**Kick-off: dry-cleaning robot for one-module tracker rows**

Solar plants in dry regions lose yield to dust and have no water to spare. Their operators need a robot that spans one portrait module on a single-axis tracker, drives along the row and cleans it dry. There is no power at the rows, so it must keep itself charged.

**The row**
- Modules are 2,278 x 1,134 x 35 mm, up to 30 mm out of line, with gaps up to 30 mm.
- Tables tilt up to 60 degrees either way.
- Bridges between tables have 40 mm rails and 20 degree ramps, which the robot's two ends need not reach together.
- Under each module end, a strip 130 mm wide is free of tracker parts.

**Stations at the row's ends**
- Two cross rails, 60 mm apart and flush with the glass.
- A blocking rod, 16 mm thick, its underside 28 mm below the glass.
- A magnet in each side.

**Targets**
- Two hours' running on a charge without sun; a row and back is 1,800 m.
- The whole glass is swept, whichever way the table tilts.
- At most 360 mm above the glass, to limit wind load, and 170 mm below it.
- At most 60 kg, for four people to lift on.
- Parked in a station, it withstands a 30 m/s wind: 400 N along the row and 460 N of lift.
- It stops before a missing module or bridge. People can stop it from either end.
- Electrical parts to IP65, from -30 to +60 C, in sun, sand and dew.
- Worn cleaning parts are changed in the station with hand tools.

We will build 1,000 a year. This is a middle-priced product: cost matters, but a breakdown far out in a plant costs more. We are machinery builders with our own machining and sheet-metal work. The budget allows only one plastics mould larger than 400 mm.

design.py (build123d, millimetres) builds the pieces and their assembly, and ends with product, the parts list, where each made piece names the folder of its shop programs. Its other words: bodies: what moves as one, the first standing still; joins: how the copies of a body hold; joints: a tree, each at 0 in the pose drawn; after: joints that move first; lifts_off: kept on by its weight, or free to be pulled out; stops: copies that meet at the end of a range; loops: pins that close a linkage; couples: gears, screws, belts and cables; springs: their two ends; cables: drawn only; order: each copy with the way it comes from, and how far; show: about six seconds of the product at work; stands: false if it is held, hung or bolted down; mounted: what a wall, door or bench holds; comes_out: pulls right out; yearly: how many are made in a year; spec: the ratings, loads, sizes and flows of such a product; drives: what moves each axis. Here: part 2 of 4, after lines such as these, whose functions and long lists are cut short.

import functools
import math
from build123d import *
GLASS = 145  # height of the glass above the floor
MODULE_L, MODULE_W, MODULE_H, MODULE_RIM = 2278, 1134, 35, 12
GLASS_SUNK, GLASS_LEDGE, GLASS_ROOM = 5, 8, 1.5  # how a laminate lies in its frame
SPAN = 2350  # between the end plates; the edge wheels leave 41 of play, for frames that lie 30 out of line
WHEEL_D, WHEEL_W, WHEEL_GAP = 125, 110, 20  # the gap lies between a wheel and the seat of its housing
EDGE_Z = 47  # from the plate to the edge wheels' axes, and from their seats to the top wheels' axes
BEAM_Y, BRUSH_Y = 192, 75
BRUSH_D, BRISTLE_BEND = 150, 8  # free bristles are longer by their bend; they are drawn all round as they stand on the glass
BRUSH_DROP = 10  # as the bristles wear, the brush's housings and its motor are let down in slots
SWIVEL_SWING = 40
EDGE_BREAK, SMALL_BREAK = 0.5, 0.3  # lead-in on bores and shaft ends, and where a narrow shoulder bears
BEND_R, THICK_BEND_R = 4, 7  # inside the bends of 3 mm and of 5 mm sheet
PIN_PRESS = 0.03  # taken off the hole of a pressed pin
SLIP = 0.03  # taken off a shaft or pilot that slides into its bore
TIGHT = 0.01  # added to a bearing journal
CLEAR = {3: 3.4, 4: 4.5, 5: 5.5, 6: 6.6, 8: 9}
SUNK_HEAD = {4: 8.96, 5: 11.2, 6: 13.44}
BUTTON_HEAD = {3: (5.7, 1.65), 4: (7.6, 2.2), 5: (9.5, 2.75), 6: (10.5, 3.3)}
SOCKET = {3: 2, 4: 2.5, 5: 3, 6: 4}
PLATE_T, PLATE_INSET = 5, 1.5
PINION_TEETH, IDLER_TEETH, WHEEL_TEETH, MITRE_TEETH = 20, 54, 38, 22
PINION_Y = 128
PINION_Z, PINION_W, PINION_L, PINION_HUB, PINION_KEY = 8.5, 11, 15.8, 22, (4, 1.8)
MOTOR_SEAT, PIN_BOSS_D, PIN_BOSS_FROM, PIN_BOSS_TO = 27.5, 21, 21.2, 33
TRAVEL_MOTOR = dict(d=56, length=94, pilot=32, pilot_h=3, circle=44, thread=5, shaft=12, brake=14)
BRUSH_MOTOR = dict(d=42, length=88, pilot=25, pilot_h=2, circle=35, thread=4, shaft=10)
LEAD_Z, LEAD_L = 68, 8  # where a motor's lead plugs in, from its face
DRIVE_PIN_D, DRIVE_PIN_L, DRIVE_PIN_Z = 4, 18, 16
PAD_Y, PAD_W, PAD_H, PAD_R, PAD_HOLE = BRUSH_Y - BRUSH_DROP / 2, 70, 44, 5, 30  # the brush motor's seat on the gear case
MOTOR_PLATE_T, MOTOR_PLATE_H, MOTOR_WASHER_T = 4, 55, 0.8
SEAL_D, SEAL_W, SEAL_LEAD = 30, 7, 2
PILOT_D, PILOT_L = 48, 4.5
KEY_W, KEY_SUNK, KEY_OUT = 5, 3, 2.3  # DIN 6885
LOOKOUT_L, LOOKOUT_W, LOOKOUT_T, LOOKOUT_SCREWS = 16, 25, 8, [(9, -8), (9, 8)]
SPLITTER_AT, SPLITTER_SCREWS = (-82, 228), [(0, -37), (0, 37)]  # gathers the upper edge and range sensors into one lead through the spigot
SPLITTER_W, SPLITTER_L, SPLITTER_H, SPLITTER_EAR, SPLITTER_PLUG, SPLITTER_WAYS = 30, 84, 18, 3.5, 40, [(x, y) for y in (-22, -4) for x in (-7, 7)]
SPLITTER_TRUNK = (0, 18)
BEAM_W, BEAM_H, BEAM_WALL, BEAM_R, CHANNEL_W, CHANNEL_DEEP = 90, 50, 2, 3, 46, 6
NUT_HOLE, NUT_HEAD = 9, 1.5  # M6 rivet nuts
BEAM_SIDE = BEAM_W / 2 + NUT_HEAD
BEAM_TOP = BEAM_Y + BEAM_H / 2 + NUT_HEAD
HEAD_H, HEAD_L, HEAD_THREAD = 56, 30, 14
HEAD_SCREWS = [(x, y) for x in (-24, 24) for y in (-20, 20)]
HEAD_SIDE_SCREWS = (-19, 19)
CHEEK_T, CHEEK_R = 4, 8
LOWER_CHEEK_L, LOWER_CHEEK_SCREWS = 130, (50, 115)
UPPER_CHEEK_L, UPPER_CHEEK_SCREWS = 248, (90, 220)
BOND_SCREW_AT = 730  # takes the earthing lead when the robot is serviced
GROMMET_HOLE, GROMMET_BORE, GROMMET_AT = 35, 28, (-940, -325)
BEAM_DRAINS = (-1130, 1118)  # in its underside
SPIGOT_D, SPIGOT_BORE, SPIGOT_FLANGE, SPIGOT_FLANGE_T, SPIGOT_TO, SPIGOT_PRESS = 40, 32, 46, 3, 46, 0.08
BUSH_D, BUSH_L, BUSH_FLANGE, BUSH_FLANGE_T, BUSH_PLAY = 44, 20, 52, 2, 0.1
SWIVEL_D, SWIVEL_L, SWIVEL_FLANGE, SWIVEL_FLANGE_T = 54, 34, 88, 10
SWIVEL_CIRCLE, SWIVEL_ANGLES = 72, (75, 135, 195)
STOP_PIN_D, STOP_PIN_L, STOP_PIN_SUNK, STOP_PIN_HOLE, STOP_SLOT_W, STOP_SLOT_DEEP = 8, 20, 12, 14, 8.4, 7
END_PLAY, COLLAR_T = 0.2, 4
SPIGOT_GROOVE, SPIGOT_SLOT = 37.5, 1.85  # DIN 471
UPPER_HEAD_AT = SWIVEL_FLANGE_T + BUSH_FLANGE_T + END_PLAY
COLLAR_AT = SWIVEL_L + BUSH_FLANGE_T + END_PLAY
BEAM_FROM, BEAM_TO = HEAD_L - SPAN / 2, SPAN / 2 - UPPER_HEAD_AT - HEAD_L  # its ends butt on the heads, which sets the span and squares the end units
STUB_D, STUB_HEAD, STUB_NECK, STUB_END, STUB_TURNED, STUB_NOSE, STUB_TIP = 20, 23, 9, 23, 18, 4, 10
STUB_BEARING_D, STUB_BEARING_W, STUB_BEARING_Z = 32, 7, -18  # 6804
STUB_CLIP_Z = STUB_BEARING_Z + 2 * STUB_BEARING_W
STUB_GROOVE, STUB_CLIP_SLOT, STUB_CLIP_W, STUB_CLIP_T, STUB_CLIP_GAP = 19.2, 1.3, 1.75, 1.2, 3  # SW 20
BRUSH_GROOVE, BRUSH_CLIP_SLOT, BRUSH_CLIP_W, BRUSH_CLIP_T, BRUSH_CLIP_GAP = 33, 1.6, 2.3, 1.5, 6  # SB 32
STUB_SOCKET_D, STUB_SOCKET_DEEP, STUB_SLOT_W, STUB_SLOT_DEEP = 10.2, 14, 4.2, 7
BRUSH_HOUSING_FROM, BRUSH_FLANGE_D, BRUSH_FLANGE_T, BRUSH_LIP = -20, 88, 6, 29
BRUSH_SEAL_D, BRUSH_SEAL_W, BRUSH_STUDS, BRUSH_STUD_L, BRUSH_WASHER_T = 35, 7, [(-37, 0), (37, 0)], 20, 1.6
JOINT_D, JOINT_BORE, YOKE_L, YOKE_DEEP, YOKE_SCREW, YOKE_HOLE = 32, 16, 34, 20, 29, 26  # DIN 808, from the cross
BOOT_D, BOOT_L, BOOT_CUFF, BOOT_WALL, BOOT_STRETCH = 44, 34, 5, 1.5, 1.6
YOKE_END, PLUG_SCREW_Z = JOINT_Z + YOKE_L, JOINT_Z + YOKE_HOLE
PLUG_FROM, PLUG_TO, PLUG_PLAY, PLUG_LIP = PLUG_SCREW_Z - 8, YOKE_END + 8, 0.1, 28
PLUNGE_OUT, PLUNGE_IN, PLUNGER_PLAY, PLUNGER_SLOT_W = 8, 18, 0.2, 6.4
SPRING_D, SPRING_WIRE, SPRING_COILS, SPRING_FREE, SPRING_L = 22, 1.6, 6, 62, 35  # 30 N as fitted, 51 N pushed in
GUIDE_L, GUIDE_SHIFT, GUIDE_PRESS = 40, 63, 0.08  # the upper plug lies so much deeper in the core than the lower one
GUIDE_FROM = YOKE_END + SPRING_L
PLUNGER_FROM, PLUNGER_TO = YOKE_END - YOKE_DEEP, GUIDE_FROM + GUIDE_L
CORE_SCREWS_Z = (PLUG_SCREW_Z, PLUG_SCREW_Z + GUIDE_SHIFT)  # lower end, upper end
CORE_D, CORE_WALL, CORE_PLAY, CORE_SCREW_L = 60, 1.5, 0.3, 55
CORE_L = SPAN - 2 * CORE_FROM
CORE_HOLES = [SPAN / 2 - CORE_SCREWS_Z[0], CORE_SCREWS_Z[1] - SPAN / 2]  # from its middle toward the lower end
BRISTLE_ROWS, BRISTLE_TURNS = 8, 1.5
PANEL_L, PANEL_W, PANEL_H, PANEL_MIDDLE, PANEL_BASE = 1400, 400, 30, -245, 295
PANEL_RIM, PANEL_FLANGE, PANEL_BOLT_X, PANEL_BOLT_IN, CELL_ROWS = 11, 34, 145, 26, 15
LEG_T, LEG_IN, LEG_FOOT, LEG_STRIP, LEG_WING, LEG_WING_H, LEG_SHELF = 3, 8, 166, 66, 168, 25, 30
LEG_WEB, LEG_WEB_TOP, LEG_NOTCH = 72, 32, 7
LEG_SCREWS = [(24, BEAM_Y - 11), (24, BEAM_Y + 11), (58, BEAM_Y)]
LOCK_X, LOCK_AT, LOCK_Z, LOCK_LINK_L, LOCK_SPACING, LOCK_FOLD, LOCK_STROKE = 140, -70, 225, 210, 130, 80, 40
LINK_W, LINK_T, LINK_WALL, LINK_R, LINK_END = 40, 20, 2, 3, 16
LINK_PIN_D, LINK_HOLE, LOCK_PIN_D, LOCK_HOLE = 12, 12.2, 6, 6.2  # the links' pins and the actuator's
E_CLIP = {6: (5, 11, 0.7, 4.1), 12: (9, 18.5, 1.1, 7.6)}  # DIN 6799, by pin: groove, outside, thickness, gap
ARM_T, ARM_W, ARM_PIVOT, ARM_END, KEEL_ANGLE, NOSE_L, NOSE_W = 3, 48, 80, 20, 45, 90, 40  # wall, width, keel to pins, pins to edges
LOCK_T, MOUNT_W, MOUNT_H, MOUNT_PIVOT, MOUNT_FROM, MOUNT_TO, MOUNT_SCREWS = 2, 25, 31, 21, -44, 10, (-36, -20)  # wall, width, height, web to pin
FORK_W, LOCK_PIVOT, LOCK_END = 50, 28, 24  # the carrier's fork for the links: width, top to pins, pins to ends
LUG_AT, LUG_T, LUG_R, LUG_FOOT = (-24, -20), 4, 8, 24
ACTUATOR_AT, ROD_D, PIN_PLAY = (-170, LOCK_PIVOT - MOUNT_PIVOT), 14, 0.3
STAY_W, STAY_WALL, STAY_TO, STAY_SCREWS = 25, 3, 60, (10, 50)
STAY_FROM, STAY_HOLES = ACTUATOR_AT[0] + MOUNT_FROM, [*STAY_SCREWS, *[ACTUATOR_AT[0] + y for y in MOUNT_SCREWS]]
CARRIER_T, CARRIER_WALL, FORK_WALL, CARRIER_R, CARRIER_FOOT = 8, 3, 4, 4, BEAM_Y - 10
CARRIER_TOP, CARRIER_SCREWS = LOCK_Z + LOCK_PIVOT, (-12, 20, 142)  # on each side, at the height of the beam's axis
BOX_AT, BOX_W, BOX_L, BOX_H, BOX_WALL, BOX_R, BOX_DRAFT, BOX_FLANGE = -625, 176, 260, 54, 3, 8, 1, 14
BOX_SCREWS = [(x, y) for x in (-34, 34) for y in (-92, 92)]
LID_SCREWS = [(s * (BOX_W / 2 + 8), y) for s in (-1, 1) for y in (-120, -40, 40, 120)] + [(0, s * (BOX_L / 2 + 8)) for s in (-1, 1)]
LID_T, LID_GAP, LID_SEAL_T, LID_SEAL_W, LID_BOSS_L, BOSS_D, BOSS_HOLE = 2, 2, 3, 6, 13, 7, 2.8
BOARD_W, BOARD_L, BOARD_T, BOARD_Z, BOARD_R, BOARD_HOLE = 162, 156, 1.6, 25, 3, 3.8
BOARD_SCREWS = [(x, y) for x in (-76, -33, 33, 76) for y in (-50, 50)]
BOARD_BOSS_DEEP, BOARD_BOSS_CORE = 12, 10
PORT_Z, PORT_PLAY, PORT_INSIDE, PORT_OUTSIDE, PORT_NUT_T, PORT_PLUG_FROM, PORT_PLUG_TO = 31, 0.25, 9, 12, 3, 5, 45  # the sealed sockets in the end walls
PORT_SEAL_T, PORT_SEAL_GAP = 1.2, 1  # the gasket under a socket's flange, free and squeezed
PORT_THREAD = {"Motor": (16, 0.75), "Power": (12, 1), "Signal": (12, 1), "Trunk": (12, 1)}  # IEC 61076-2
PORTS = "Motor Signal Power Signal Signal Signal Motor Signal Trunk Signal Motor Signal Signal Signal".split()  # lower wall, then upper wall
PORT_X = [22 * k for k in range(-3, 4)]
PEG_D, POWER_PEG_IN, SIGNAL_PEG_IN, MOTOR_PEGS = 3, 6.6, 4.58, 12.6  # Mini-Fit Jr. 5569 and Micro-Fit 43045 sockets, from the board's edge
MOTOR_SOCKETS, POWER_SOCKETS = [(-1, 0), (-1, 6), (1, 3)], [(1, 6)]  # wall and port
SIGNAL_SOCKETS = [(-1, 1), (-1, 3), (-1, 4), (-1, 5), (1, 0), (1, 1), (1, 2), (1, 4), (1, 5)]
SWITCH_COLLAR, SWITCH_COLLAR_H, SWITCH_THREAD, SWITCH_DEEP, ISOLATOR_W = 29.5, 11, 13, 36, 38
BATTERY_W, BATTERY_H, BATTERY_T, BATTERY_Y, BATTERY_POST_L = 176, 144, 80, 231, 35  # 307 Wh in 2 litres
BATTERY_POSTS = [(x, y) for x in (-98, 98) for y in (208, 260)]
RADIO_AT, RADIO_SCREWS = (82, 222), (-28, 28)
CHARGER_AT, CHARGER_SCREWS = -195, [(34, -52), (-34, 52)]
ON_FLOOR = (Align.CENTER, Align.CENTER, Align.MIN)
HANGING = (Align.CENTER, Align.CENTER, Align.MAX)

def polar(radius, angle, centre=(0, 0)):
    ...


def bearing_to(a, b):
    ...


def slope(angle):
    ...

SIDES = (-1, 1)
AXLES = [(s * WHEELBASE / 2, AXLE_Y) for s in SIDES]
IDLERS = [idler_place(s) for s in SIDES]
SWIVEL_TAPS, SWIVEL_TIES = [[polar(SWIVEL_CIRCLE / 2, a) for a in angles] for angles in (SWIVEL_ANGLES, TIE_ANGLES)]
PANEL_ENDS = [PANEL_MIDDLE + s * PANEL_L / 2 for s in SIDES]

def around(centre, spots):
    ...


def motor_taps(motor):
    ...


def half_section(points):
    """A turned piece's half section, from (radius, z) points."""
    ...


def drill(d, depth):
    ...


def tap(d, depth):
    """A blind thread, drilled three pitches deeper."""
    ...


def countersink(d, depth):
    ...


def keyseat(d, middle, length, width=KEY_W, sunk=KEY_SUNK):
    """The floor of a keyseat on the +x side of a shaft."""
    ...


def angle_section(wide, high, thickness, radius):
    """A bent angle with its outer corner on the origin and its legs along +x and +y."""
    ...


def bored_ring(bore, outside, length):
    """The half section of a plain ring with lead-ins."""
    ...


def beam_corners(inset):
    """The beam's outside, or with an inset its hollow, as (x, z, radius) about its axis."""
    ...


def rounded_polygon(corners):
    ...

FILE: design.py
def beam_nuts():
    """Each rivet nut's place on the beam, about the beam's axis, with z pointing out of the wall."""
    both = [(-SPAN / 2 + d, 0) for d in LOWER_CHEEK_SCREWS] + [(SPAN / 2 - UPPER_HEAD_AT - d, 0) for d in UPPER_CHEEK_SCREWS]
    both += [(end - s * (LEG_IN + y), z - BEAM_Y) for s, end in zip(SIDES, PANEL_ENDS) for y, z in LEG_SCREWS]
    sides = [(s, y, z) for s in SIDES for y, z in both] + [(s, LOCK_AT + y, 0) for s in SIDES for y in CARRIER_SCREWS] + [(-1, BOND_SCREW_AT, 0)]
    top = around((0, BOX_AT), BOX_SCREWS) + around((0, CHARGER_AT), CHARGER_SCREWS)
    return [Location((s * BEAM_W / 2, y, z), (0, 90 * s, 0)) for s, y, z in sides] + [Pos(x, y, BEAM_H / 2) for x, y in top]


def make_beam():
    with BuildPart() as beam:
        with BuildSketch(Plane.XZ.offset(-BEAM_TO)):
            add(rounded_polygon(beam_corners(0)))
            add(rounded_polygon(beam_corners(BEAM_WALL)), mode=Mode.SUBTRACT)
        extrude(amount=BEAM_TO - BEAM_FROM)
        with Locations(*beam_nuts()):
            drill(NUT_HOLE, BEAM_WALL)
        with Locations(*[(0, y, BEAM_H / 2 - CHANNEL_DEEP) for y in GROMMET_AT]):
            drill(GROMMET_HOLE, BEAM_WALL)
        with Locations(*[(0, y, BEAM_WALL - BEAM_H / 2) for y in BEAM_DRAINS]):
            drill(NUT_HOLE, BEAM_WALL)
    return beam.part


def make_beam_head():
    """Bolted to the lower plate, or carrying the spigot at the upper end; z runs toward the beam."""
    c, r, seat = EDGE_BREAK, SPIGOT_D / 2, HEAD_L - SPIGOT_FLANGE_T
    with BuildPart() as head:
        Box(2 * BEAM_SIDE, HEAD_H, HEAD_L, align=ON_FLOOR)
        revolve(half_section([(0, 0), (r + c, 0), (r, c), (r, seat), (SPIGOT_FLANGE / 2 + c, seat), (SPIGOT_FLANGE / 2 + c, HEAD_L), (0, HEAD_L)]), Axis.Z, mode=Mode.SUBTRACT)
        with Locations(*[Location((x, y, 0), (180, 0, 0)) for x, y in HEAD_SCREWS]):
            tap(6, HEAD_THREAD)
        with Locations(Location((SWIVEL_CIRCLE / 2, 0, 0), (180, 0, 0))):
            drill(STOP_PIN_D - PIN_PRESS, STOP_PIN_HOLE)
        with Locations(*[Location((s * BEAM_SIDE, y, HEAD_L / 2), (0, 90 * s, 0)) for s in SIDES for y in HEAD_SIDE_SCREWS]):
            tap(6, HEAD_THREAD)
    return head.part


def cheek(length, screws):
    with BuildPart() as plate:
        with BuildSketch():
            add(rounded_polygon([(0.5, -HEAD_H / 2, 2), (length, -HEAD_H / 2, CHEEK_R), (length, HEAD_H / 2, CHEEK_R), (0.5, HEAD_H / 2, 2)]))
            with Locations(*[(HEAD_L / 2, y) for y in HEAD_SIDE_SCREWS], *[(x, 0) for x in screws]):
                Circle(CLEAR[6] / 2, mode=Mode.SUBTRACT)
        extrude(amount=CHEEK_T)
    return plate.part


def make_lower_cheek():
    return cheek(LOWER_CHEEK_L, LOWER_CHEEK_SCREWS)


def make_upper_cheek():
    return cheek(UPPER_CHEEK_L, UPPER_CHEEK_SCREWS)


def spigot_profile():
    """The spigot's outside and its bore, each from the flange to the tip, in the upper unit's frame."""
    c, start, seat, journal = EDGE_BREAK, -UPPER_HEAD_AT - HEAD_L, (SPIGOT_D + SPIGOT_PRESS) / 2, (SPIGOT_D - BUSH_PLAY) / 2
    groove, r = COLLAR_AT + COLLAR_T, SPIGOT_BORE / 2
    outside = [(SPIGOT_FLANGE / 2, start), (SPIGOT_FLANGE / 2, start + SPIGOT_FLANGE_T), (seat, start + SPIGOT_FLANGE_T), (seat, -UPPER_HEAD_AT - 2), (journal, -UPPER_HEAD_AT),
               (journal, groove), (SPIGOT_GROOVE / 2, groove), (SPIGOT_GROOVE / 2, groove + SPIGOT_SLOT), (journal, groove + SPIGOT_SLOT), (journal, SPIGOT_TO - 2 * c), (journal - 2 * c, SPIGOT_TO)]
    return outside, [(r + 2 * c, start), (r, start + 2 * c), (r, SPIGOT_TO - 2 * c), (r + 2 * c, SPIGOT_TO)]


def make_swivel_spigot():
    outside, bore = spigot_profile()
    with BuildPart() as spigot:
        revolve(half_section(outside + bore[::-1]), Axis.Z)
    return spigot.part


def swivel_profile():
    """The swivel housing's outside and its bore, each from the flange to the tip."""
    c, body, r = EDGE_BREAK, (SWIVEL_D - 2 * SLIP) / 2, BUSH_D / 2
    outside = [(SWIVEL_FLANGE / 2 - c, -SWIVEL_FLANGE_T), (SWIVEL_FLANGE / 2, c - SWIVEL_FLANGE_T), (SWIVEL_FLANGE / 2, 0), (body, 0), (body, SWIVEL_L - c), (body - c, SWIVEL_L)]
    return outside, [(r + c, -SWIVEL_FLANGE_T), (r, c - SWIVEL_FLANGE_T), (r, SWIVEL_L - c), (r + c, SWIVEL_L)]


def stop_arc():
    """The middle of the slot in which the stop pin runs; the pin meets its ends at full swing."""
    half = SWIVEL_SWING - math.degrees((STOP_SLOT_W - STOP_PIN_D) / SWIVEL_CIRCLE) + 0.05
    return Edge.make_circle(SWIVEL_CIRCLE / 2, start_angle=-half, end_angle=half)


def stop_slot():
    with BuildSketch() as slot:
        SlotArc(stop_arc(), STOP_SLOT_W)
    return slot.sketch


def make_swivel_housing():
    outside, bore = swivel_profile()
    with BuildPart() as housing:
        revolve(half_section(outside + bore[::-1]), Axis.Z)
        with Locations(*SWIVEL_TAPS):
            drill(5, SWIVEL_FLANGE_T)
        with Locations(*[Location((x, y, -SWIVEL_FLANGE_T), (180, 0, 0)) for x, y in SWIVEL_TIES]):  # these screws go on through the plate into the gear case
            countersink(5, SWIVEL_FLANGE_T)
        extrude(Plane.XY.offset(-SWIVEL_FLANGE_T) * stop_slot(), STOP_SLOT_DEEP, dir=(0, 0, 1), mode=Mode.SUBTRACT)
    return housing.part


def make_swivel_collar():
    with BuildPart() as collar:
        revolve(half_section(bored_ring(SPIGOT_D, BUSH_FLANGE, COLLAR_T)), Axis.Z)
    return collar.part


# Brush


def brush_housing_profile():
    """The brush housing's outside and its bore, each from the gear case to the roller."""
    c, pilot, seat, floor = EDGE_BREAK, PILOT_D / 2 - 0.1, STUB_BEARING_D / 2, BRUSH_FLANGE_T - BRUSH_SEAL_W
    outside = [(pilot - c, BRUSH_HOUSING_FROM), (pilot, BRUSH_HOUSING_FROM + c), (pilot, 0), (BRUSH_FLANGE_D / 2, 0), (BRUSH_FLANGE_D / 2, BRUSH_FLANGE_T - c), (BRUSH_FLANGE_D / 2 - c, BRUSH_FLANGE_T)]
    bore = [(BRUSH_LIP / 2, BRUSH_HOUSING_FROM), (BRUSH_LIP / 2, STUB_BEARING_Z), (seat, STUB_BEARING_Z), (seat, STUB_CLIP_Z), (BRUSH_GROOVE / 2, STUB_CLIP_Z),
            (BRUSH_GROOVE / 2, STUB_CLIP_Z + BRUSH_CLIP_SLOT), (seat, STUB_CLIP_Z + BRUSH_CLIP_SLOT), (seat, floor - SMALL_BREAK), (seat + SMALL_BREAK, floor),
            (BRUSH_SEAL_D / 2, floor), (BRUSH_SEAL_D / 2, BRUSH_FLANGE_T - c), (BRUSH_SEAL_D / 2 + c, BRUSH_FLANGE_T)]
    return outside, bore


def make_brush_housing():
    outside, bore = brush_housing_profile()
    with BuildPart() as housing:
        revolve(half_section(outside + bore[::-1]), Axis.Z)
        with BuildSketch():
            with Locations(*BRUSH_STUDS):
                SlotCenterToCenter(BRUSH_DROP, CLEAR[6], rotation=90)
        extrude(amount=BRUSH_FLANGE_T, mode=Mode.SUBTRACT)
    return housing.part


def stub_profile():
    """From the head to the nose, which finds the yoke's bore; the seal runs on the journal."""
    journal, end = (STUB_D + TIGHT) / 2, STUB_TURNED / 2
    return [(STUB_HEAD / 2, BRUSH_HOUSING_FROM), (STUB_HEAD / 2, STUB_BEARING_Z), (journal, STUB_BEARING_Z), (journal, STUB_CLIP_Z), (STUB_GROOVE / 2, STUB_CLIP_Z),
            (STUB_GROOVE / 2, STUB_CLIP_Z + STUB_CLIP_SLOT), (journal, STUB_CLIP_Z + STUB_CLIP_SLOT), (journal, STUB_NECK - SEAL_LEAD), (journal - EDGE_BREAK, STUB_NECK), (end, STUB_NECK),
            (end, STUB_END - STUB_NOSE), (STUB_TIP / 2, STUB_END)]


def drive_hexagon(across_flats, z):
    """A flat faces the set screw, on -x."""
    with BuildSketch(Plane.XY.offset(z)) as outline:
        RegularPolygon(across_flats / 2, 6, major_radius=False, rotation=30)
    return outline.sketch


def make_brush_stub():
    with BuildPart() as stub:
        revolve(half_section([(0, BRUSH_HOUSING_FROM), *stub_profile(), (0, STUB_END)]), Axis.Z)
        with BuildSketch(Plane.XY.offset(STUB_NECK)):
            Circle(STUB_HEAD / 2)
            add(drive_hexagon(JOINT_BORE - 2 * SLIP, 0), mode=Mode.SUBTRACT)
        extrude(amount=STUB_END - STUB_NECK, mode=Mode.SUBTRACT)
        with Locations(Location((0, 0, BRUSH_HOUSING_FROM), (180, 0, 0))):  # takes the motor's shaft and its cross pin
            drill(STUB_SOCKET_D, STUB_SOCKET_DEEP)
            Box(STUB_HEAD, STUB_SLOT_W, STUB_SLOT_DEEP, align=HANGING, mode=Mode.SUBTRACT)
    return stub.part


def plug_profile():
    """The core plug's outside and its bore, each from the joint inward."""
    c, body, seat = EDGE_BREAK, (CORE_D - 2 * CORE_WALL - CORE_PLAY) / 2, (JOINT_D + PLUG_PLAY) / 2
    outside = [(body - 2 * c, PLUG_FROM), (body, PLUG_FROM + 2 * c), (body, PLUG_TO - 2 * c), (body - 2 * c, PLUG_TO)]
    return outside, [(seat + c, PLUG_FROM), (seat, PLUG_FROM + c), (seat, YOKE_END), (PLUG_LIP / 2, YOKE_END), (PLUG_LIP / 2, PLUG_TO)]


def make_core_plug():
    outside, bore = plug_profile()
    with BuildPart() as plug:
        revolve(half_section(outside + bore[::-1]), Axis.Z)
        with Locations(Location((CORE_D / 2, 0, PLUG_SCREW_Z), (0, 90, 0))):
            drill(CLEAR[6], CORE_D / 2)
            drill(6, CORE_D)
    return plug.part


def guide_profile():
    """The guide bush's outside and its bore, each from the spring inward; it is pressed into the upper plug up to its shoulder."""
    c, seat, tail, r = EDGE_BREAK, (JOINT_D + PLUG_PLAY + GUIDE_PRESS) / 2, (PLUG_LIP - 2 * PLUG_PLAY) / 2, JOINT_BORE / 2
    shoulder = YOKE_END + GUIDE_SHIFT
    outside = [(seat, GUIDE_FROM), (seat, shoulder - 2 * c), (seat - c, shoulder), (tail, shoulder), (tail, PLUNGER_TO - c), (tail - c, PLUNGER_TO)]
    return outside, [(r + c, GUIDE_FROM), (r, GUIDE_FROM + c), (r, PLUNGER_TO)]


def make_guide_bush():
    outside, bore = guide_profile()
    with BuildPart() as bush:
        revolve(half_section(outside + bore[::-1]), Axis.Z)
        with Locations(Location((CORE_D / 2, 0, CORE_SCREWS_Z[1]), (0, 90, 0))):
            drill(CLEAR[6], CORE_D)
    return bush.part


def plunger_profile():
    c, r = 2 * EDGE_BREAK, (JOINT_BORE - PLUNGER_PLAY) / 2
    return [(r - c, PLUNGER_FROM), (r, PLUNGER_FROM + c), (r, PLUNGER_TO - c), (r - c, PLUNGER_TO)]


def plunger_spine():
    """The middle of the slot in which the core screw turns the plunger and ends its travel."""
    spare = (PLUNGER_SLOT_W - 6) / 2
    return Edge.make_line((0, 0, CORE_SCREWS_Z[1] - PLUNGE_IN + spare), (0, 0, CORE_SCREWS_Z[1] + PLUNGE_OUT - spare))


def plunger_slot():
    with BuildSketch(Plane.YZ) as slot:
        with Locations((0, plunger_spine().center().Z)):
            SlotCenterToCenter(plunger_spine().length, PLUNGER_SLOT_W, rotation=90)
    return slot.sketch


def make_plunger():
    with BuildPart() as plunger:
        revolve(half_section([(0, PLUNGER_FROM), *plunger_profile(), (0, PLUNGER_TO)]), Axis.Z)
        extrude(plunger_slot(), JOINT_BORE, both=True, mode=Mode.SUBTRACT)
        with Locations(Location((JOINT_BORE / 2, 0, PLUG_SCREW_Z), (0, 90, 0))):
            drill(6, JOINT_BORE)
    return plunger.part


def make_plunger_spring():
    with BuildPart() as spring:
        Cylinder(SPRING_D / 2, SPRING_L, align=ON_FLOOR)
        Cylinder(SPRING_D / 2 - SPRING_WIRE, SPRING_L, align=ON_FLOOR, mode=Mode.SUBTRACT)
    return spring.part


def make_brush_core():
    """The roller is changed in a station, with the lower hook toe unbolted and both set screws eased. Pushed 15 up the slope against its spring, it leaves the lower stub;
    that end is let down between the wheels, and the roller is drawn off the upper stub. Going back, the spring seats both yokes, whose ends stand 16 out of the core."""
    with BuildPart() as core:
        Cylinder(CORE_D / 2, CORE_L)
        Cylinder(CORE_D / 2 - CORE_WALL, CORE_L, mode=Mode.SUBTRACT)
        with Locations(*[Location((CORE_D / 2, 0, z), (0, 90, 0)) for z in CORE_HOLES]):
            drill(CLEAR[6], CORE_D / 2)
    return core.part


# Panel legs


def leg_front():
    """The flat of a leg that faces the robot's end, between its two bends, as (x, z, radius)."""
    bend, top = BEAM_SIDE + LEG_T + BEND_R, PANEL_BASE - LEG_T - BEND_R
    return [(bend, LEG_FOOT, 0), (LEG_STRIP, LEG_FOOT, 3), (LEG_STRIP, PANEL_BASE - LEG_WING_H, 8), (LEG_WING, PANEL_BASE - LEG_WING_H, 3), (LEG_WING, top, 0),
            (bend + LEG_NOTCH, top, 0), (bend + LEG_NOTCH, top - LEG_NOTCH, 3), (bend, top - LEG_NOTCH, 0)]


def leg_web():
    """The flat of a leg that lies on the beam, as (y, z, radius)."""
    bend, top = LEG_T + BEND_R, PANEL_BASE - LEG_T - BEND_R - LEG_NOTCH
    return [(bend, LEG_FOOT, 0), (LEG_WEB, LEG_FOOT, 5), (LEG_WEB, BEAM_TOP, 10), (LEG_WEB_TOP, top, 5), (bend, top, 0)]


def make_right_leg():
    bend = LEG_T + BEND_R
    shelf_from = BEAM_SIDE + bend + LEG_NOTCH
    with BuildPart() as leg:
        extrude(Plane.XZ * rounded_polygon(leg_front()), LEG_T, dir=(0, 1, 0))
        extrude(Plane.YZ.offset(BEAM_SIDE) * rounded_polygon(leg_web()), LEG_T, dir=(1, 0, 0))
        extrude(Pos(BEAM_SIDE, 0, LEG_FOOT) * angle_section(bend + 1, bend + 1, LEG_T, BEND_R), leg_web()[-1][1] - LEG_FOOT, dir=(0, 0, 1))
        extrude(Plane((shelf_from, 0, PANEL_BASE), (0, 1, 0), (-1, 0, 0)) * angle_section(LEG_SHELF, bend + 1, LEG_T, BEND_R), LEG_WING - shelf_from, dir=(1, 0, 0))
        with Locations(*[Location((BEAM_SIDE + LEG_T, y, z), (0, 90, 0)) for y, z in LEG_SCREWS], (PANEL_BOLT_X, PANEL_BOLT_IN - LEG_IN, PANEL_BASE)):
            drill(CLEAR[6], LEG_T)
    return leg.part


def make_left_leg():
    with BuildPart() as leg:
        add(mirror(make_right_leg(), Plane.YZ, mode=Mode.PRIVATE))
    return leg.part


# Wind lock


def carrier_section():
    """A saddle on both sides of the beam, so that the lock's moment goes into the beam's walls as shear, and beside it the links' fork."""
    under, fork_foot = CARRIER_TOP - CARRIER_T, LOCK_Z - LINK_END

    def leg(x, wall, foot, left, right):
        return [(x, left, CARRIER_R), (x, foot, 1), (x + wall, foot, 1), (x + wall, right, CARRIER_R)]

    saddle = leg(-BEAM_SIDE - CARRIER_WALL, CARRIER_WALL, CARRIER_FOOT, CARRIER_TOP, CARRIER_TOP - CARRIER_T / 2) + leg(BEAM_SIDE, CARRIER_WALL, CARRIER_FOOT, under, under)
    fork = leg(LOCK_X - FORK_W / 2, FORK_WALL, fork_foot, under, under) + leg(LOCK_X + FORK_W / 2 - FORK_WALL, FORK_WALL, fork_foot, under, CARRIER_TOP)
    return rounded_polygon(saddle + fork)


def make_lock_carrier():
    """An extrusion along y, which is measured from the driven link's pivot."""
    with BuildPart() as carrier:
        extrude(Plane.XZ.offset(LOCK_END) * carrier_section(), LOCK_SPACING + 2 * LOCK_END, dir=(0, 1, 0))
        with Locations(*[Location((s * (BEAM_SIDE + CARRIER_WALL), y, BEAM_Y), (0, 90 * s, 0)) for s in SIDES for y in CARRIER_SCREWS]):
            drill(CLEAR[6], CARRIER_WALL)
        with Locations(*[Location((LOCK_X + FORK_W / 2, y, LOCK_Z), (0, 90, 0)) for y in (0, LOCK_SPACING)]):
            drill(LINK_HOLE, FORK_W)
        with Locations(*[(LOCK_X, y, CARRIER_TOP) for y in STAY_SCREWS]):
            drill(CLEAR[5], CARRIER_T)
    return carrier.part


def make_lock_stay():
    """A channel on the carrier that holds the actuator's mount; it lies along y and opens toward +x."""
    with BuildPart() as stay:
        with BuildSketch(Plane.XZ.offset(-STAY_FROM)):
            Rectangle(STAY_W, STAY_W, align=(Align.MIN, Align.CENTER))
            with Locations((STAY_WALL, 0)):
                Rectangle(STAY_W, STAY_W - 2 * STAY_WALL, align=(Align.MIN, Align.CENTER), mode=Mode.SUBTRACT)
        extrude(amount=STAY_FROM - STAY_TO)
        with Locations(*[Location((STAY_WALL, y, 0), (0, 90, 0)) for y in STAY_HOLES]):
            drill(CLEAR[5], STAY_WALL)
    return stay.part


def channel_side(start, end, high):
    """A channel's side, above its underside, as (y, z, radius)."""
    return [(start, 0, 0), (end, 0, 0), (end, high, 4), (start, high, 4)]


def make_lock_mount():
    """A bent channel along y that opens upward."""
    with BuildPart() as mount:
        with BuildSketch(Plane.XZ.offset(-MOUNT_TO)):
            RectangleRounded(MOUNT_W, 3 * MOUNT_H, 2 * LOCK_T, align=(Align.CENTER, Align.MIN))
            with Locations((0, LOCK_T)):
                RectangleRounded(MOUNT_W - 2 * LOCK_T, 3 * MOUNT_H, LOCK_T, align=(Align.CENTER, Align.MIN), mode=Mode.SUBTRACT)
        extrude(amount=MOUNT_TO - MOUNT_FROM)
        extrude(Plane.YZ * rounded_polygon(channel_side(MOUNT_FROM, MOUNT_TO, MOUNT_H)), MOUNT_W, both=True, mode=Mode.INTERSECT)
        with Locations((0, 0, MOUNT_PIVOT)):
            Cylinder(LOCK_HOLE / 2, MOUNT_W, rotation=(0, 90, 0), mode=Mode.SUBTRACT)
        with Locations(*[(0, y, LOCK_T) for y in MOUNT_SCREWS]):
            drill(CLEAR[5], LOCK_T)
    return mount.part


def keel_height(x, inset=0):
    """The height of the keel's flank, outside or with an inset inside, above its lowest line."""
    outer = BEND_R + ARM_T
    return outer - (outer - inset) / math.cos(math.radians(KEEL_ANGLE)) + x * slope(KEEL_ANGLE)


def keel_section(*half):
    """A sheet that is bent to a keel, from the (x, z, radius) corners of its right half, beginning on the outside."""
    return rounded_polygon([(0, keel_height(0), BEND_R + ARM_T), *half, (0, keel_height(0, ARM_T), BEND_R), *[(-x, z, r) for x, z, r in reversed(half)]])


def make_lock_arm():
    """A bent channel along y. Its keel leads it in between the rails from 30 off to either side, and runs on alone as the nose."""
    out, inside, top, end = ARM_W / 2, ARM_W / 2 - ARM_T, ARM_PIVOT + ARM_END, LOCK_SPACING + ARM_END
    edge = (NOSE_W / 2, keel_height(NOSE_W / 2))
    with BuildPart() as arm:
        body = keel_section((out, keel_height(out), BEND_R + ARM_T), (out, top, 0), (inside, top, 0), (inside, keel_height(inside, ARM_T), BEND_R))
        extrude(Plane.XZ.offset(ARM_END) * body, end + ARM_END, dir=(0, 1, 0))
        extrude(Plane.YZ * rounded_polygon(channel_side(-ARM_END, end, top)), ARM_W, both=True, mode=Mode.INTERSECT)
        extrude(Plane.XZ.offset(ARM_END) * keel_section((*edge, 0), (*polar(ARM_T, 90 + KEEL_ANGLE, edge), 0)), NOSE_L, dir=(0, -1, 0))
        with Locations((0, 0, ARM_PIVOT), (0, LOCK_SPACING, ARM_PIVOT)):
            Cylinder(LINK_HOLE / 2, ARM_W, rotation=(0, 90, 0), mode=Mode.SUBTRACT)
    return arm.part


def make_lock_link():
    """Hangs from the origin, with its wide side along the row."""
    with BuildPart() as link:
        with BuildSketch(Plane.XY.offset(LINK_END)):
            RectangleRounded(LINK_W, LINK_T, LINK_R)
            RectangleRounded(LINK_W - 2 * LINK_WALL, LINK_T - 2 * LINK_WALL, LINK_R - LINK_WALL, mode=Mode.SUBTRACT)
        extrude(amount=-LOCK_LINK_L - 2 * LINK_END)
        with Locations((0, 0, 0), (0, 0, -LOCK_LINK_L)):
            Cylinder(LINK_HOLE / 2, LINK_W, rotation=(0, 90, 0), mode=Mode.SUBTRACT)
    return link.part


def make_lock_lug():
    """The transmission plate; its pin is the origin, and its foot faces +x."""
    foot = -LUG_AT[0] - LINK_T / 2
    with BuildPart() as lug:
        with BuildSketch():
            Polygon((0, -LUG_R), (foot, -LUG_FOOT / 2), (foot, LUG_FOOT / 2), (0, LUG_R), align=None)
            Circle(LUG_R)
            Circle(LOCK_HOLE / 2, mode=Mode.SUBTRACT)
        extrude(amount=LUG_T)
    return lug.part


# Control box


def box_rim(grow):
    """The box's outline at its rim, grown or shrunk."""
    with BuildSketch() as rim:
        RectangleRounded(BOX_W + 2 * grow, BOX_L + 2 * grow, BOX_R + grow)
    return rim.sketch


def port_places():
    """On the end walls, which lean by the draft; z points out of the box."""
    wall = BOX_L / 2 - (BOX_H - PORT_Z) * slope(BOX_DRAFT)
    return [Location((x, s * wall, PORT_Z), (-s * (90 + BOX_DRAFT), 0, 0)) for s in SIDES for x in PORT_X]

def box_moulding():
    with BuildPart() as box:
        extrude(Plane.XY.offset(BOX_H) * box_rim(0), -BOX_H, taper=BOX_DRAFT)
        fillet(box.edges().group_by(Axis.Z)[0], 4.5)
        extrude(Plane.XY.offset(BOX_H) * box_rim(BOX_FLANGE), -BOX_WALL, taper=BOX_DRAFT)
        with BuildPart(mode=Mode.SUBTRACT) as room:
            extrude(Plane.XY.offset(BOX_H) * box_rim(-BOX_WALL), BOX_WALL - BOX_H, taper=BOX_DRAFT)
            fillet(room.edges().group_by(Axis.Z)[0], 1.5)
        with Locations(*[(x, y, BOX_H) for x, y in LID_SCREWS]):  # these stand proud, and so set the seal's squeeze
            Cone(BOSS_D / 2, BOSS_D / 2 - 0.1, LID_GAP, align=ON_FLOOR)
            Cone(BOSS_D / 2 - 0.2, BOSS_D / 2, LID_BOSS_L - LID_GAP, align=HANGING)
        with Locations(*[(x, y, BOX_H + LID_GAP) for x, y in LID_SCREWS]):
            drill(BOSS_HOLE, LID_BOSS_L)
        with Locations(*[(x, y, BOX_WALL) for x, y in BOARD_SCREWS]):
            Cone(BOSS_D / 2 + 0.3, BOSS_D / 2, BOARD_Z - BOX_WALL, align=ON_FLOOR)
        with Locations(*[(x, y, BOARD_Z) for x, y in BOARD_SCREWS]):
            drill(BOSS_HOLE, BOARD_BOSS_DEEP)
        with Locations(*BOARD_SCREWS):  # cored from below, so that they don't sink
            Cone(BOSS_HOLE / 2 + 0.5, BOSS_HOLE / 2, BOARD_BOSS_CORE, align=ON_FLOOR, mode=Mode.SUBTRACT)
        with Locations(*[(x, y, BOX_WALL) for x, y in BOX_SCREWS]):
            drill(CLEAR[6], BOX_WALL)
    return box.part


def make_control_box():
    with BuildPart() as box:
        add(box_moulding())
        for kind, place in zip(PORTS, port_places()):
            with Locations(place):
                Cylinder((PORT_THREAD[kind][0] + PORT_PLAY) / 2, 4 * BOX_WALL, mode=Mode.SUBTRACT)
    return box.part


def make_box_lid():
    with BuildPart() as lid:
        extrude(box_rim(BOX_FLANGE), LID_T)
        with Locations(*[(x, y, LID_T) for x, y in LID_SCREWS]):
            drill(4, LID_T)
    return lid.part


def make_box_seal():
    with BuildPart() as seal:
        extrude(box_rim(LID_SEAL_W - BOX_WALL), LID_SEAL_T)
        extrude(box_rim(-BOX_WALL), LID_SEAL_T, mode=Mode.SUBTRACT)
    return seal.part


def make_control_board():
    with BuildPart() as board:
        with BuildSketch():
            RectangleRounded(BOARD_W, BOARD_L, BOARD_R)
            with Locations(*BOARD_SCREWS):
                Circle(BOARD_HOLE / 2, mode=Mode.SUBTRACT)
            for sockets, inset, pegs in ((MOTOR_SOCKETS, POWER_PEG_IN, 2), (POWER_SOCKETS, POWER_PEG_IN, 1), (SIGNAL_SOCKETS, SIGNAL_PEG_IN, 1)):
                with Locations(*[(PORT_X[k], wall * (BOARD_L / 2 - inset)) for wall, k in sockets]):
                    with GridLocations(MOTOR_PEGS, 0, pegs, 1):
                        Circle(PEG_D / 2, mode=Mode.SUBTRACT)
        extrude(amount=BOARD_T)
    return board.part


# Standard parts


def hexagon(across_flats, z=0):
    with BuildSketch(Plane.XY.offset(z)) as outline:
        RegularPolygon(across_flats / 2, 6, major_radius=False)
    return outline.sketch


@functools.cache
def button_screw(d, length):
    head, high = BUTTON_HEAD[d]
    with BuildPart() as screw:
        with BuildSketch(Plane.XZ):
            with BuildLine():
                Polyline((0.2 * head, high), (0, high), (0, -length), (d / 2 - 0.5, -length), (d / 2, 0.5 - length), (d / 2, 0), (head / 2, 0), (head / 2, 0.15 * high))
                RadiusArc((head / 2, 0.15 * high), (0.2 * head, high), -0.55 * head)
            make_face()
        revolve(axis=Axis.Z)
        extrude(hexagon(SOCKET[d], high), -0.6 * high, mode=Mode.SUBTRACT)
    return screw.part


@functools.cache
def sunk_screw(d, length):
    head = SUNK_HEAD[d] / 2
    with BuildPart() as screw:
        revolve(half_section([(0, -length), (d / 2 - 0.5, -length), (d / 2, 0.5 - length), (d / 2, d / 2 - head), (head, 0), (0, 0)]), Axis.Z)
        extrude(hexagon(SOCKET[d]), -0.4 * d, mode=Mode.SUBTRACT)
    return screw.part


def cap_screw(d, length):
    with BuildPart() as screw:
        revolve(half_section([(0, -length), (d / 2 - 0.5, -length), (d / 2, 0.5 - length), (d / 2, 0), (d / 2 + 2, 0), (d / 2 + 2, d), (0, d)]), Axis.Z)
        extrude(hexagon(d - 1, d), -0.55 * d, mode=Mode.SUBTRACT)
    return screw.part


def tapping_screw(length):
    with BuildPart() as screw:
        revolve(half_section([(0, -length), (0.35, -length), (1.75, 2.8 - length), (1.75, 0), (3.3, 0), (3.3, 1.7), (2.25, 2.9), (0, 2.9)]), Axis.Z)
        with Locations((0, 0, 2.9)):
            Box(3.6, 0.8, 1.5, align=HANGING, mode=Mode.SUBTRACT)
            Box(0.8, 3.6, 1.5, align=HANGING, mode=Mode.SUBTRACT)
    return screw.part


def set_screw(d, length):
    with BuildPart() as screw:
        revolve(half_section([(0, -length), (d / 2 - 0.6, -length), (d / 2, 0.6 - length), (d / 2, 0), (0, 0)]), Axis.Z)
        extrude(hexagon(d / 2), -2.3, mode=Mode.SUBTRACT)
    return screw.part


def hex_nut(d, across_flats, high, collar=0):
    with BuildPart() as nut:
        extrude(hexagon(across_flats), high)
        if collar:
            Cylinder(0.47 * across_flats, high + collar, align=ON_FLOOR)
        Cylinder(d / 2, high + collar, align=ON_FLOOR, mode=Mode.SUBTRACT)
    return nut.part


def ring(bore, outside, length):
    with BuildPart() as part:
        Cylinder(outside / 2, length, align=ON_FLOOR)
        Cylinder(bore / 2, length, align=ON_FLOOR, mode=Mode.SUBTRACT)
    return part.part


def dowel(d, length):
    with BuildPart() as pin:
        Cylinder(d / 2, length, align=ON_FLOOR)
        chamfer(pin.edges().filter_by(GeomType.CIRCLE), d / 10)
    return pin.part


def spring_pin(d, length):
    with BuildPart() as pin:
        Cylinder(d / 2, length)
        chamfer(pin.edges().filter_by(GeomType.CIRCLE), d / 12)
        Cylinder(0.3 * d, length, mode=Mode.SUBTRACT)
        Box(0.12 * d, d, length, align=(Align.CENTER, Align.MAX, Align.CENTER), mode=Mode.SUBTRACT)
    return pin.part


def parallel_key(length, width=KEY_W):
    with BuildPart() as key:
        with BuildSketch():
            SlotOverall(length, width)
        extrude(amount=width)
        chamfer(key.faces().sort_by(Axis.Z)[0].edges() + key.faces().sort_by(Axis.Z)[-1].edges(), 0.3 if width > 4 else 0.2)
    return key.part


def circlip(groove, width, thickness, in_bore):
    """Drawn sprung into its groove; it thins toward its gap."""
    with BuildPart() as clip:
        with BuildSketch():
            if in_bore:
                Circle(groove / 2)
                with Locations((0, -0.2 * width)):
                    Circle(groove / 2 - 0.8 * width, mode=Mode.SUBTRACT)
            else:
                with Locations((0, 0.2 * width)):
                    Circle(groove / 2 + 0.8 * width)
                Circle(groove / 2, mode=Mode.SUBTRACT)
            Rectangle(0.19 * groove, groove, align=(Align.CENTER, Align.MAX), mode=Mode.SUBTRACT)
        extrude(amount=thickness)
    return clip.part


def snap_ring(bore, width, thickness, gap):
    """Of even section, drawn sprung into its groove."""
    with BuildPart() as clip:
        with BuildSketch():
            Circle(bore / 2 + width)
            Circle(bore / 2, mode=Mode.SUBTRACT)
            Rectangle(gap, bore, align=(Align.CENTER, Align.MAX), mode=Mode.SUBTRACT)
        extrude(amount=thickness)
    return clip.part


def e_clip(pin_d):
    groove, outside, thickness, gap = E_CLIP[pin_d]
    with BuildPart() as clip:
        with BuildSketch():
            Circle(outside / 2)
            Circle(groove / 2, mode=Mode.SUBTRACT)
            Rectangle(outside, gap, align=(Align.MIN, Align.CENTER), mode=Mode.SUBTRACT)
        extrude(amount=thickness)
    return clip.part


def clevis_pin(d, grip):
    r, groove, land, tip = d / 2, E_CLIP[d][0] / 2, -grip - E_CLIP[d][2] - 0.05, -grip - 2 - d / 6
    with BuildPart() as pin:
        revolve(half_section([(0, d / 3), (r + 2, d / 3), (r + 2, 0), (r, 0), (r, -grip), (groove, -grip), (groove, land), (r, land), (r, tip + 0.5), (r - 0.5, tip), (0, tip)]), Axis.Z)
    return pin.part


def shaft_seal(shaft, outside, width):
    """Its dust lip lies at z = 0."""
    r, outer = shaft / 2 - 0.1, outside / 2
    with BuildPart() as seal:
        revolve(half_section([(r + 0.1, 0), (outer - 0.4, 0), (outer, 0.7), (outer, width), (outer - 1.5, width), (outer - 1.5, 2), (r + 2.2, 2), (r + 2.2, width - 0.5), (r + 1.6, width - 0.5),
                              (r, width - 2.5), (r + 1.2, 1.5), (r + 0.1, 0.4)]), Axis.Z)
    return seal.part


def flanged_bush(bore, outside, length, flange, flange_t):
    r, tip = bore / 2, flange_t - length
    with BuildPart() as bush:
        revolve(half_section([(r, flange_t), (flange / 2, flange_t), (flange / 2, 0), (outside / 2, 0), (outside / 2, tip + 1), (outside / 2 - 0.5, tip), (r, tip)]), Axis.Z)
    return bush.part


def rivet_nut():
    with BuildPart() as nut:
        revolve(half_section([(3.6, NUT_HEAD), (6.5, NUT_HEAD), (6.5, 0), (NUT_HOLE / 2, 0), (NUT_HOLE / 2, -9.6), (NUT_HOLE / 2 - 0.4, -10), (3, -10), (3, -3.5), (3.6, -3.5)]), Axis.Z)
    return nut.part


def grommet(wall, hole_d, bore_d, lip=2):
    hole, bore = hole_d / 2, bore_d / 2
    with BuildPart() as part:
        revolve(half_section([(bore, 1), (bore + 1, 2), (hole + lip, 2), (hole + lip, 0), (hole, 0), (hole, -wall), (hole + lip, -wall), (hole + lip, -wall - 2), (bore + 1, -wall - 2), (bore, -wall - 1)]), Axis.Z)
    return part.part


def entry_seal():
    """A split grommet that closes round each lead."""
    with BuildPart() as seal:
        add(grommet(PLATE_T, GROMMET_HOLE, GROMMET_BORE))
        Cylinder(GROMMET_HOLE / 2 - 1, PLATE_T, align=HANGING)
        for place, d in zip(BUNDLE, LOWER_LEADS):
            with Locations(place):
                Cylinder(d / 2, 4 * PLATE_T, mode=Mode.SUBTRACT)
    return seal.part


def post(length):
    with BuildPart() as part:
        extrude(hexagon(8), length)
        with Locations((0, 0, length), Rot(180, 0, 0)):
            drill(5, 12)
    return part.part


def panel_socket(d):
    """Goes in from inside the box, with its wires and their plug already on it; z = 0 is the wall's outside."""
    with BuildPart() as socket:
        extrude(hexagon(d + 4, -BOX_WALL - PORT_SEAL_GAP), -PORT_NUT_T)
        with Locations((0, 0, -PORT_INSIDE)):
            Cylinder(d / 2, PORT_INSIDE + PORT_OUTSIDE, align=ON_FLOOR)
    return socket.part


def lead_plug(d):
    """Moulded on its lead; the coupling nut screws on to the socket."""
    r, nut = d / 2, PORT_OUTSIDE + 5
    with BuildPart() as plug:
        revolve(half_section([(0, PORT_OUTSIDE), (r, PORT_OUTSIDE), (r, PORT_PLUG_FROM), (r + 1.5, PORT_PLUG_FROM), (r + 1.5, nut), (r, nut), (r, PORT_PLUG_TO - 12), (4, PORT_PLUG_TO), (0, PORT_PLUG_TO)]), Axis.Z)
    return plug.part


# Bought units


def gearmotor(d, length, pilot, pilot_h, circle, thread, shaft, brake=0):
    """A planetary gearbox, a flat brushless motor and its brake, if it has one; its face lies on z = 0, and its socket points along +x."""
    with BuildPart() as motor:
        joint = 0.58 * (length - brake)
        revolve(half_section([(0, 8), (shaft / 2 + 0.1, 8), (shaft / 2 + 0.1, -pilot_h), (pilot / 2 - SLIP - 0.4, -pilot_h), (pilot / 2 - SLIP, 0.4 - pilot_h), (pilot / 2 - SLIP, 0), (d / 2, 0), (d / 2, joint),
                              (d / 2 - 1, joint), (d / 2 - 1, joint + 3), (d / 2, joint + 3), (d / 2, length - 2), (d / 2 - 2, length), (0, length)]), Axis.Z)
        if brake:
            revolve(half_section([(d / 2 - 3, length - brake), (d, length - brake), (d, length), (d / 2 - 3, length)]), Axis.Z, mode=Mode.SUBTRACT)
        with Locations(Location((d / 2 + LEAD_L, 0, LEAD_Z), (0, 90, 0))):
            Cylinder(PORT_THREAD["Motor"][0] / 2, LEAD_L + 3, align=HANGING)
        with Locations(*[Location((x, y, 0), (180, 0, 0)) for x, y in motor_taps(dict(circle=circle))]):
            drill(thread, 10)
    return motor.part


def travel_motor_shaft():
    d, face = TRAVEL_MOTOR["shaft"] - SLIP, PINION_Z - MOTOR_SEAT
    with BuildPart() as shaft:
        revolve(half_section([(0, face - 2.7), (d / 2 - 0.4, face - 2.7), (d / 2, face - 2.3), (d / 2, face - 1.1), (5.75, face - 1.1), (5.75, face), (d / 2, face), (d / 2, 7.8), (0, 7.8)]), Axis.Z)
        extrude(keyseat(TRAVEL_MOTOR["shaft"], face + 7, 10, 4, 2.5), 4, mode=Mode.SUBTRACT)
    return shaft.part


def brush_motor_shaft():
    with BuildPart() as shaft:
        with Locations((0, 0, 7.8)):
            Cylinder(BRUSH_MOTOR["shaft"] / 2, 30, align=HANGING)
        with Locations((0, 0, DRIVE_PIN_Z - MOTOR_SEAT - MOTOR_PLATE_T)):
            Cylinder(DRIVE_PIN_D / 2, DRIVE_PIN_L, rotation=(0, 90, 0), mode=Mode.SUBTRACT)
    return shaft.part


def yoke(on_stub):
    """Half of a universal joint about its cross: the hub points to +z, and the ears lie on x if it goes on a stub, else on y."""
    with BuildPart() as part:
        with BuildSketch(Plane.YZ if on_stub else Plane.XZ):
            with Locations((0, 4)):
                SlotCenterToCenter(8, 14, rotation=90)
            Circle(4.05, mode=Mode.SUBTRACT)
        extrude(amount=JOINT_D, both=True)
        Box(20, 20, 24, mode=Mode.SUBTRACT)
        with Locations((0, 0, 11)):
            Box(2 * JOINT_D, 2 * JOINT_D, YOKE_L - 11, align=ON_FLOOR)
        Cylinder(JOINT_D / 2, 2 * YOKE_L, rotation=(0, 0, 45), mode=Mode.INTERSECT)
        if on_stub:
            extrude(drive_hexagon(JOINT_BORE, YOKE_L), -YOKE_DEEP, mode=Mode.SUBTRACT)
            with Locations(Location((-JOINT_D / 2, 0, YOKE_SCREW), (0, -90, 0))):
                drill(6, JOINT_D / 2)
        else:
            with Locations((0, 0, YOKE_L)):
                drill(JOINT_BORE, YOKE_DEEP)
            with Locations((0, 0, YOKE_HOLE)):
                Cylinder(CLEAR[6] / 2, 2 * JOINT_D, rotation=(0, 90, 0), mode=Mode.SUBTRACT)
    return part.part


def joint_cross():
    with BuildPart() as cross:
        Box(19.8, 19.8, 12)
        Cylinder(4, 30, rotation=(0, 90, 0))
        Cylinder(4, 30, rotation=(90, 0, 0))
    return cross.part


def joint_boot():
    """Two folds between cuffs that are stretched on to the yokes; the cuffs' bores are drawn as moulded."""
    r, bore, crest, end = JOINT_D / 2, (JOINT_D - BOOT_STRETCH) / 2, BOOT_D / 2 - BOOT_WALL, BOOT_L / 2
    fold = [(r, end - BOOT_CUFF), (crest, (end - BOOT_CUFF) / 2), (r + BOOT_WALL, 0)]
    cuff = [(r + BOOT_WALL, end), (bore, end), (bore, end - BOOT_CUFF + 1)]
    with BuildPart() as boot:
        revolve(half_section(cuff + fold + [(x + BOOT_WALL, z) for x, z in reversed(fold)]), Axis.Z)
        mirror(about=Plane.XY)
    return boot.part


def bristle_coil():
    """Rows of nylon bristles that wind round the core; near the swivel's stops their tips bend against the beam."""
    step = 360 / BRISTLE_ROWS
    with BuildSketch(Plane.XY.offset(-CORE_L / 2)) as rows:
        with BuildLine():
            for k in range(BRISTLE_ROWS):
                tips = [polar(BRUSH_D / 2, step * k + a) for a in (2, step / 2, step - 2)]
                ThreePointArc(*tips)
                Polyline(tips[-1], polar(BRUSH_D / 2 - 12, step * (k + 1)), polar(BRUSH_D / 2, step * (k + 1) + 2))
        make_face()
    with BuildPart() as coil:
        add(Solid.extrude_linear_with_rotation(rows.sketch.face(), (0, 0, -CORE_L / 2), (0, 0, CORE_L), 360 * BRISTLE_TURNS))
        Cylinder(CORE_D / 2, CORE_L + 2, mode=Mode.SUBTRACT)
        with Locations(*[Location((BRUSH_D, 0, z), (0, 90, 0)) for z in CORE_HOLES]):  # the screws' heads stand in its backing
            drill(10.2, BRUSH_D)
    return coil.part


def actuator_body():
    """Its rear pin is the origin, the rod points to +y, and the motor lies beside the tube."""
    with BuildPart() as body:
        with BuildSketch(Plane.YZ):
            with Locations((8, 0)):
                SlotCenterToCenter(16, 16)
            Circle(LOCK_HOLE / 2, mode=Mode.SUBTRACT)
        extrude(amount=MOUNT_W / 2 - LOCK_T - 0.5, both=True)
        with BuildSketch(Plane.XZ.offset(-15)):
            with Locations((13, 0)):
                SlotCenterToCenter(26, 29)
        extrude(amount=-26)
        with Locations(Location((0, 41, 0), (-90, 0, 0))):
            Cylinder(11, 79, align=ON_FLOOR)
            with Locations((27, 0, 0)):
                Cylinder(13.5, 56, align=ON_FLOOR)
            Cylinder(ROD_D / 2 + 0.1, 79, align=ON_FLOOR, mode=Mode.SUBTRACT)
    return body.part


def actuator_rod():
    """Its forked eye is the origin."""
    with BuildPart() as rod:
        with Locations(Location((0, 7, 0), (-90, 0, 0))):
            Cylinder(ROD_D / 2, 110, align=HANGING)
        Box(LUG_T + 0.4, 32, ROD_D, mode=Mode.SUBTRACT)
        Cylinder(LOCK_HOLE / 2, ROD_D, rotation=(0, 90, 0), mode=Mode.SUBTRACT)
    return rod.part


def frame_of(wide, long, high, rim, flange):
    """A PV module's frame, standing on z = 0."""
    with BuildPart() as frame:
        Box(wide, long, high, align=ON_FLOOR)
        Box(wide - 2 * flange, long - 2 * flange, high, align=ON_FLOOR, mode=Mode.SUBTRACT)
        with Locations((0, 0, 2)):
            Box(wide - 4, long - 4, high - GLASS_SUNK - 3.5, align=ON_FLOOR, mode=Mode.SUBTRACT)
            Box(wide - 2 * rim - 2 * GLASS_LEDGE, long - 2 * rim - 2 * GLASS_LEDGE, high, align=ON_FLOOR, mode=Mode.SUBTRACT)
        with Locations((0, 0, high)):
            Box(wide - 2 * rim, long - 2 * rim, GLASS_SUNK, align=HANGING, mode=Mode.SUBTRACT)
    return frame.part


PANEL_BOLTS = [(s * PANEL_BOLT_X, e * (PANEL_L / 2 - PANEL_BOLT_IN)) for e in SIDES for s in SIDES]


def panel_frame():
    with BuildPart() as frame:
        add(frame_of(PANEL_W, PANEL_L, PANEL_H, PANEL_RIM, PANEL_FLANGE))
        with Locations(*PANEL_BOLTS):  # threaded inserts
            Cylinder(5.5, 11, align=ON_FLOOR)
            Cylinder(3, 11, align=ON_FLOOR, mode=Mode.SUBTRACT)
    return frame.part


def slab(wide, long, high):
    with BuildPart() as part:
        Box(wide, long, high, align=ON_FLOOR)
    return part.part


def cells(wide, long, columns, rows, gap):
    """A field of cells, with the white backing showing between the strings."""
    with BuildPart() as field:
        with BuildSketch():
            Rectangle(wide, long)
            with GridLocations(wide / columns, 0, columns - 1, 1):
                Rectangle(gap, long - 4, mode=Mode.SUBTRACT)
            with GridLocations(wide / columns, long / rows, columns - 1, rows - 1):
                Rectangle(3 * gap, 3 * gap, rotation=45, mode=Mode.SUBTRACT)
            with GridLocations(wide / columns, long / rows, columns, rows - 1):
                Rectangle(wide / columns - 8 * gap, gap / 3, mode=Mode.SUBTRACT)
        extrude(amount=0.5)
    return field.part


def battery():
    """Sixteen 32700 cells, four by four, with their protection board beside them, in a sealed case with four ears; its back lies on z = 0."""
    with BuildPart() as pack:
        with BuildSketch():
            RectangleRounded(BATTERY_W, BATTERY_H, 10)
        extrude(amount=BATTERY_T)
        fillet(pack.edges().group_by(Axis.Z)[-1], 4)
        with BuildSketch():
            with Locations(*[(x, y - BATTERY_Y) for x, y in BATTERY_POSTS]):
                RectangleRounded(22, 18, 4)
                Circle(CLEAR[5] / 2, mode=Mode.SUBTRACT)
        extrude(amount=3)
    return pack.part


def charger():
    with BuildPart() as unit:
        with BuildSketch():
            RectangleRounded(84, 122, 5)
            with Locations(*CHARGER_SCREWS):
                Circle(CLEAR[6] / 2, mode=Mode.SUBTRACT)
        extrude(amount=3)
        Box(80, 84, 34, align=ON_FLOOR)
        with Locations((0, 0, 34)):
            with GridLocations(9, 0, 8, 1):  # cooling fins
                Box(5, 84, 8, align=HANGING, mode=Mode.SUBTRACT)
    return unit.part


def radio():
    with BuildPart() as unit:
        with BuildSketch():
            RectangleRounded(36, 72, 4)
        extrude(amount=24)
        with Locations(Location((-10, 36, 14), (-90, 0, 0))):  # aerial
            Cone(5, 3.5, 46, align=ON_FLOOR)
        with Locations((0, -16, 24)):  # socket
            Cylinder(6, 10, align=ON_FLOOR)
        with Locations(*[Location((0, y, 0), (180, 0, 0)) for y in RADIO_SCREWS]):
            drill(4, 9)
    return unit.part


def splitter():
    """Its back lies on z = 0; it is drawn with the leads' plugs in its sockets."""
    with BuildPart() as unit:
        with BuildSketch():
            RectangleRounded(SPLITTER_W, SPLITTER_L, 4)
            with Locations(*SPLITTER_SCREWS):
                Circle(CLEAR[3] / 2, mode=Mode.SUBTRACT)
        extrude(amount=SPLITTER_EAR)
        Box(SPLITTER_W, SPLITTER_L - 22, SPLITTER_H, align=ON_FLOOR)
        with Locations(*SPLITTER_WAYS):
            Cylinder(5, SPLITTER_PLUG, align=ON_FLOOR)
        with Locations(SPLITTER_TRUNK):
            Cylinder(7.5, SPLITTER_PLUG, align=ON_FLOOR)
    return unit.part


def edge_sensor():
    """Lies on z = 0 and looks along +x."""
    with BuildPart() as sensor:
        Box(LOOKOUT_L, LOOKOUT_W, LOOKOUT_T, align=(Align.MIN, Align.CENTER, Align.MIN))
        with Locations((LOOKOUT_L, 0, LOOKOUT_T / 2)):  # window
            Box(1, LOOKOUT_W - 6, LOOKOUT_T - 2, mode=Mode.SUBTRACT)
        with Locations(*[(x, y, LOOKOUT_T) for x, y in LOOKOUT_SCREWS]):
            drill(CLEAR[3], LOOKOUT_T)
    return sensor.part


def barrel(d, length, collar_d=0, collar_h=0):
    """A threaded body that runs up +z from the panel's face, with its collar in front."""
    with BuildPart() as body:
        Cylinder(d / 2, length, align=ON_FLOOR)
        chamfer(body.edges().filter_by(GeomType.CIRCLE).sort_by(Axis.Z)[-1], 1)
        if collar_d:
            Cylinder(collar_d / 2, collar_h, align=HANGING)
            chamfer(body.edges().filter_by(GeomType.CIRCLE).sort_by(Axis.Z)[0], 0.8)
    return body.part


def mushroom():
    with BuildPart() as head:
        revolve(half_section([(0, 0), (9, 0), (9, 9), (15, 9), (15, 28), (0, 28)]), Axis.Z)
        fillet(head.edges().sort_by(Axis.Z)[-1], 9)
    return head.part


def contact_block():
    """The isolator's sealed contact housing, which locks on to its body behind the nut."""
    with BuildPart() as block:
        Cylinder(SWITCH_COLLAR / 2, 6, align=ON_FLOOR)
        with BuildSketch(Plane.XY.offset(6)):
            RectangleRounded(ISOLATOR_W, ISOLATOR_W, 4)
        extrude(amount=SWITCH_DEEP - SWITCH_THREAD - 6)
    return block.part


def knob():
    with BuildPart() as part:
        Cylinder(13, 6, align=ON_FLOOR)
        with BuildSketch():
            SlotOverall(32, 8, rotation=90)
        extrude(amount=18)
    return part.part


# Places

ON_GLASS = Pos(0, 0, GLASS)
LOWER = ON_GLASS * Pos(0, -SPAN / 2, 0) * Rot(90, 0, 0)
UPPER = Rot(0, 0, 180) * LOWER
UNITS = [LOWER, UPPER]
FLIP, RADIAL = Rot(180, 0, 0), Rot(0, 90, 0)
MODULE_AT = Pos(0, SPAN / 2 + EDGE_Z - WHEEL_D / 2 - MODULE_L / 2, GLASS - MODULE_H)  # the robot hangs on its upper edge wheels


def meshed(phase, centre, teeth, other_centre, other_teeth):
    """The angle of a gear that meshes with one standing at that phase."""
    line = bearing_to(centre, other_centre)
    return line + 180 + 180 / other_teeth - (phase - line) * teeth / other_teeth


PINION_PHASE = 90
IDLER_PHASES = [meshed(PINION_PHASE, (0, PINION_Y), PINION_TEETH, p, IDLER_TEETH) for p in IDLERS]
WHEEL_PHASES = [meshed(a, p, IDLER_TEETH, q, WHEEL_TEETH) for a, p, q in zip(IDLER_PHASES, IDLERS, AXLES)]
TOP_SEATS = [unit * Pos(*p) * FLIP for unit in UNITS for p in AXLES]
EDGE_SEATS = [unit * Pos(x, y - EDGE_Z, EDGE_Z) * Rot(90, 0, 0) for unit in UNITS for x, y in AXLES]
SEATS = TOP_SEATS + EDGE_SEATS
TOP_SHAFTS = [seat * Rot(0, 0, -a) for seat, a in zip(TOP_SEATS, 2 * WHEEL_PHASES)]
EDGE_SHAFTS = [seat * Rot(0, 0, a + 180 / MITRE_TEETH) for seat, a in zip(EDGE_SEATS, 2 * WHEEL_PHASES)]
SHAFTS = TOP_SHAFTS + EDGE_SHAFTS
IDLER_PLACES = [unit * Pos(*p) * Rot(0, 0, a) for unit in UNITS for p, a in zip(IDLERS, IDLER_PHASES)]
PINIONS = [unit * Pos(0, PINION_Y) * Rot(0, 0, PINION_PHASE) for unit in UNITS]
STUBS = [unit * Pos(0, BRUSH_Y) * FLIP * Rot(0, 0, -90) for unit in UNITS]
BRUSH_DRIVE = LOWER * Pos(0, BRUSH_Y, MOTOR_SEAT + MOTOR_PLATE_T)
PADS = [unit * Pos(0, PAD_Y) for unit in UNITS]
ROLLER = ON_GLASS * Pos(0, 0, BRUSH_Y) * Rot(90, 0, 90)
SWIVEL = UPPER * Pos(0, BEAM_Y)
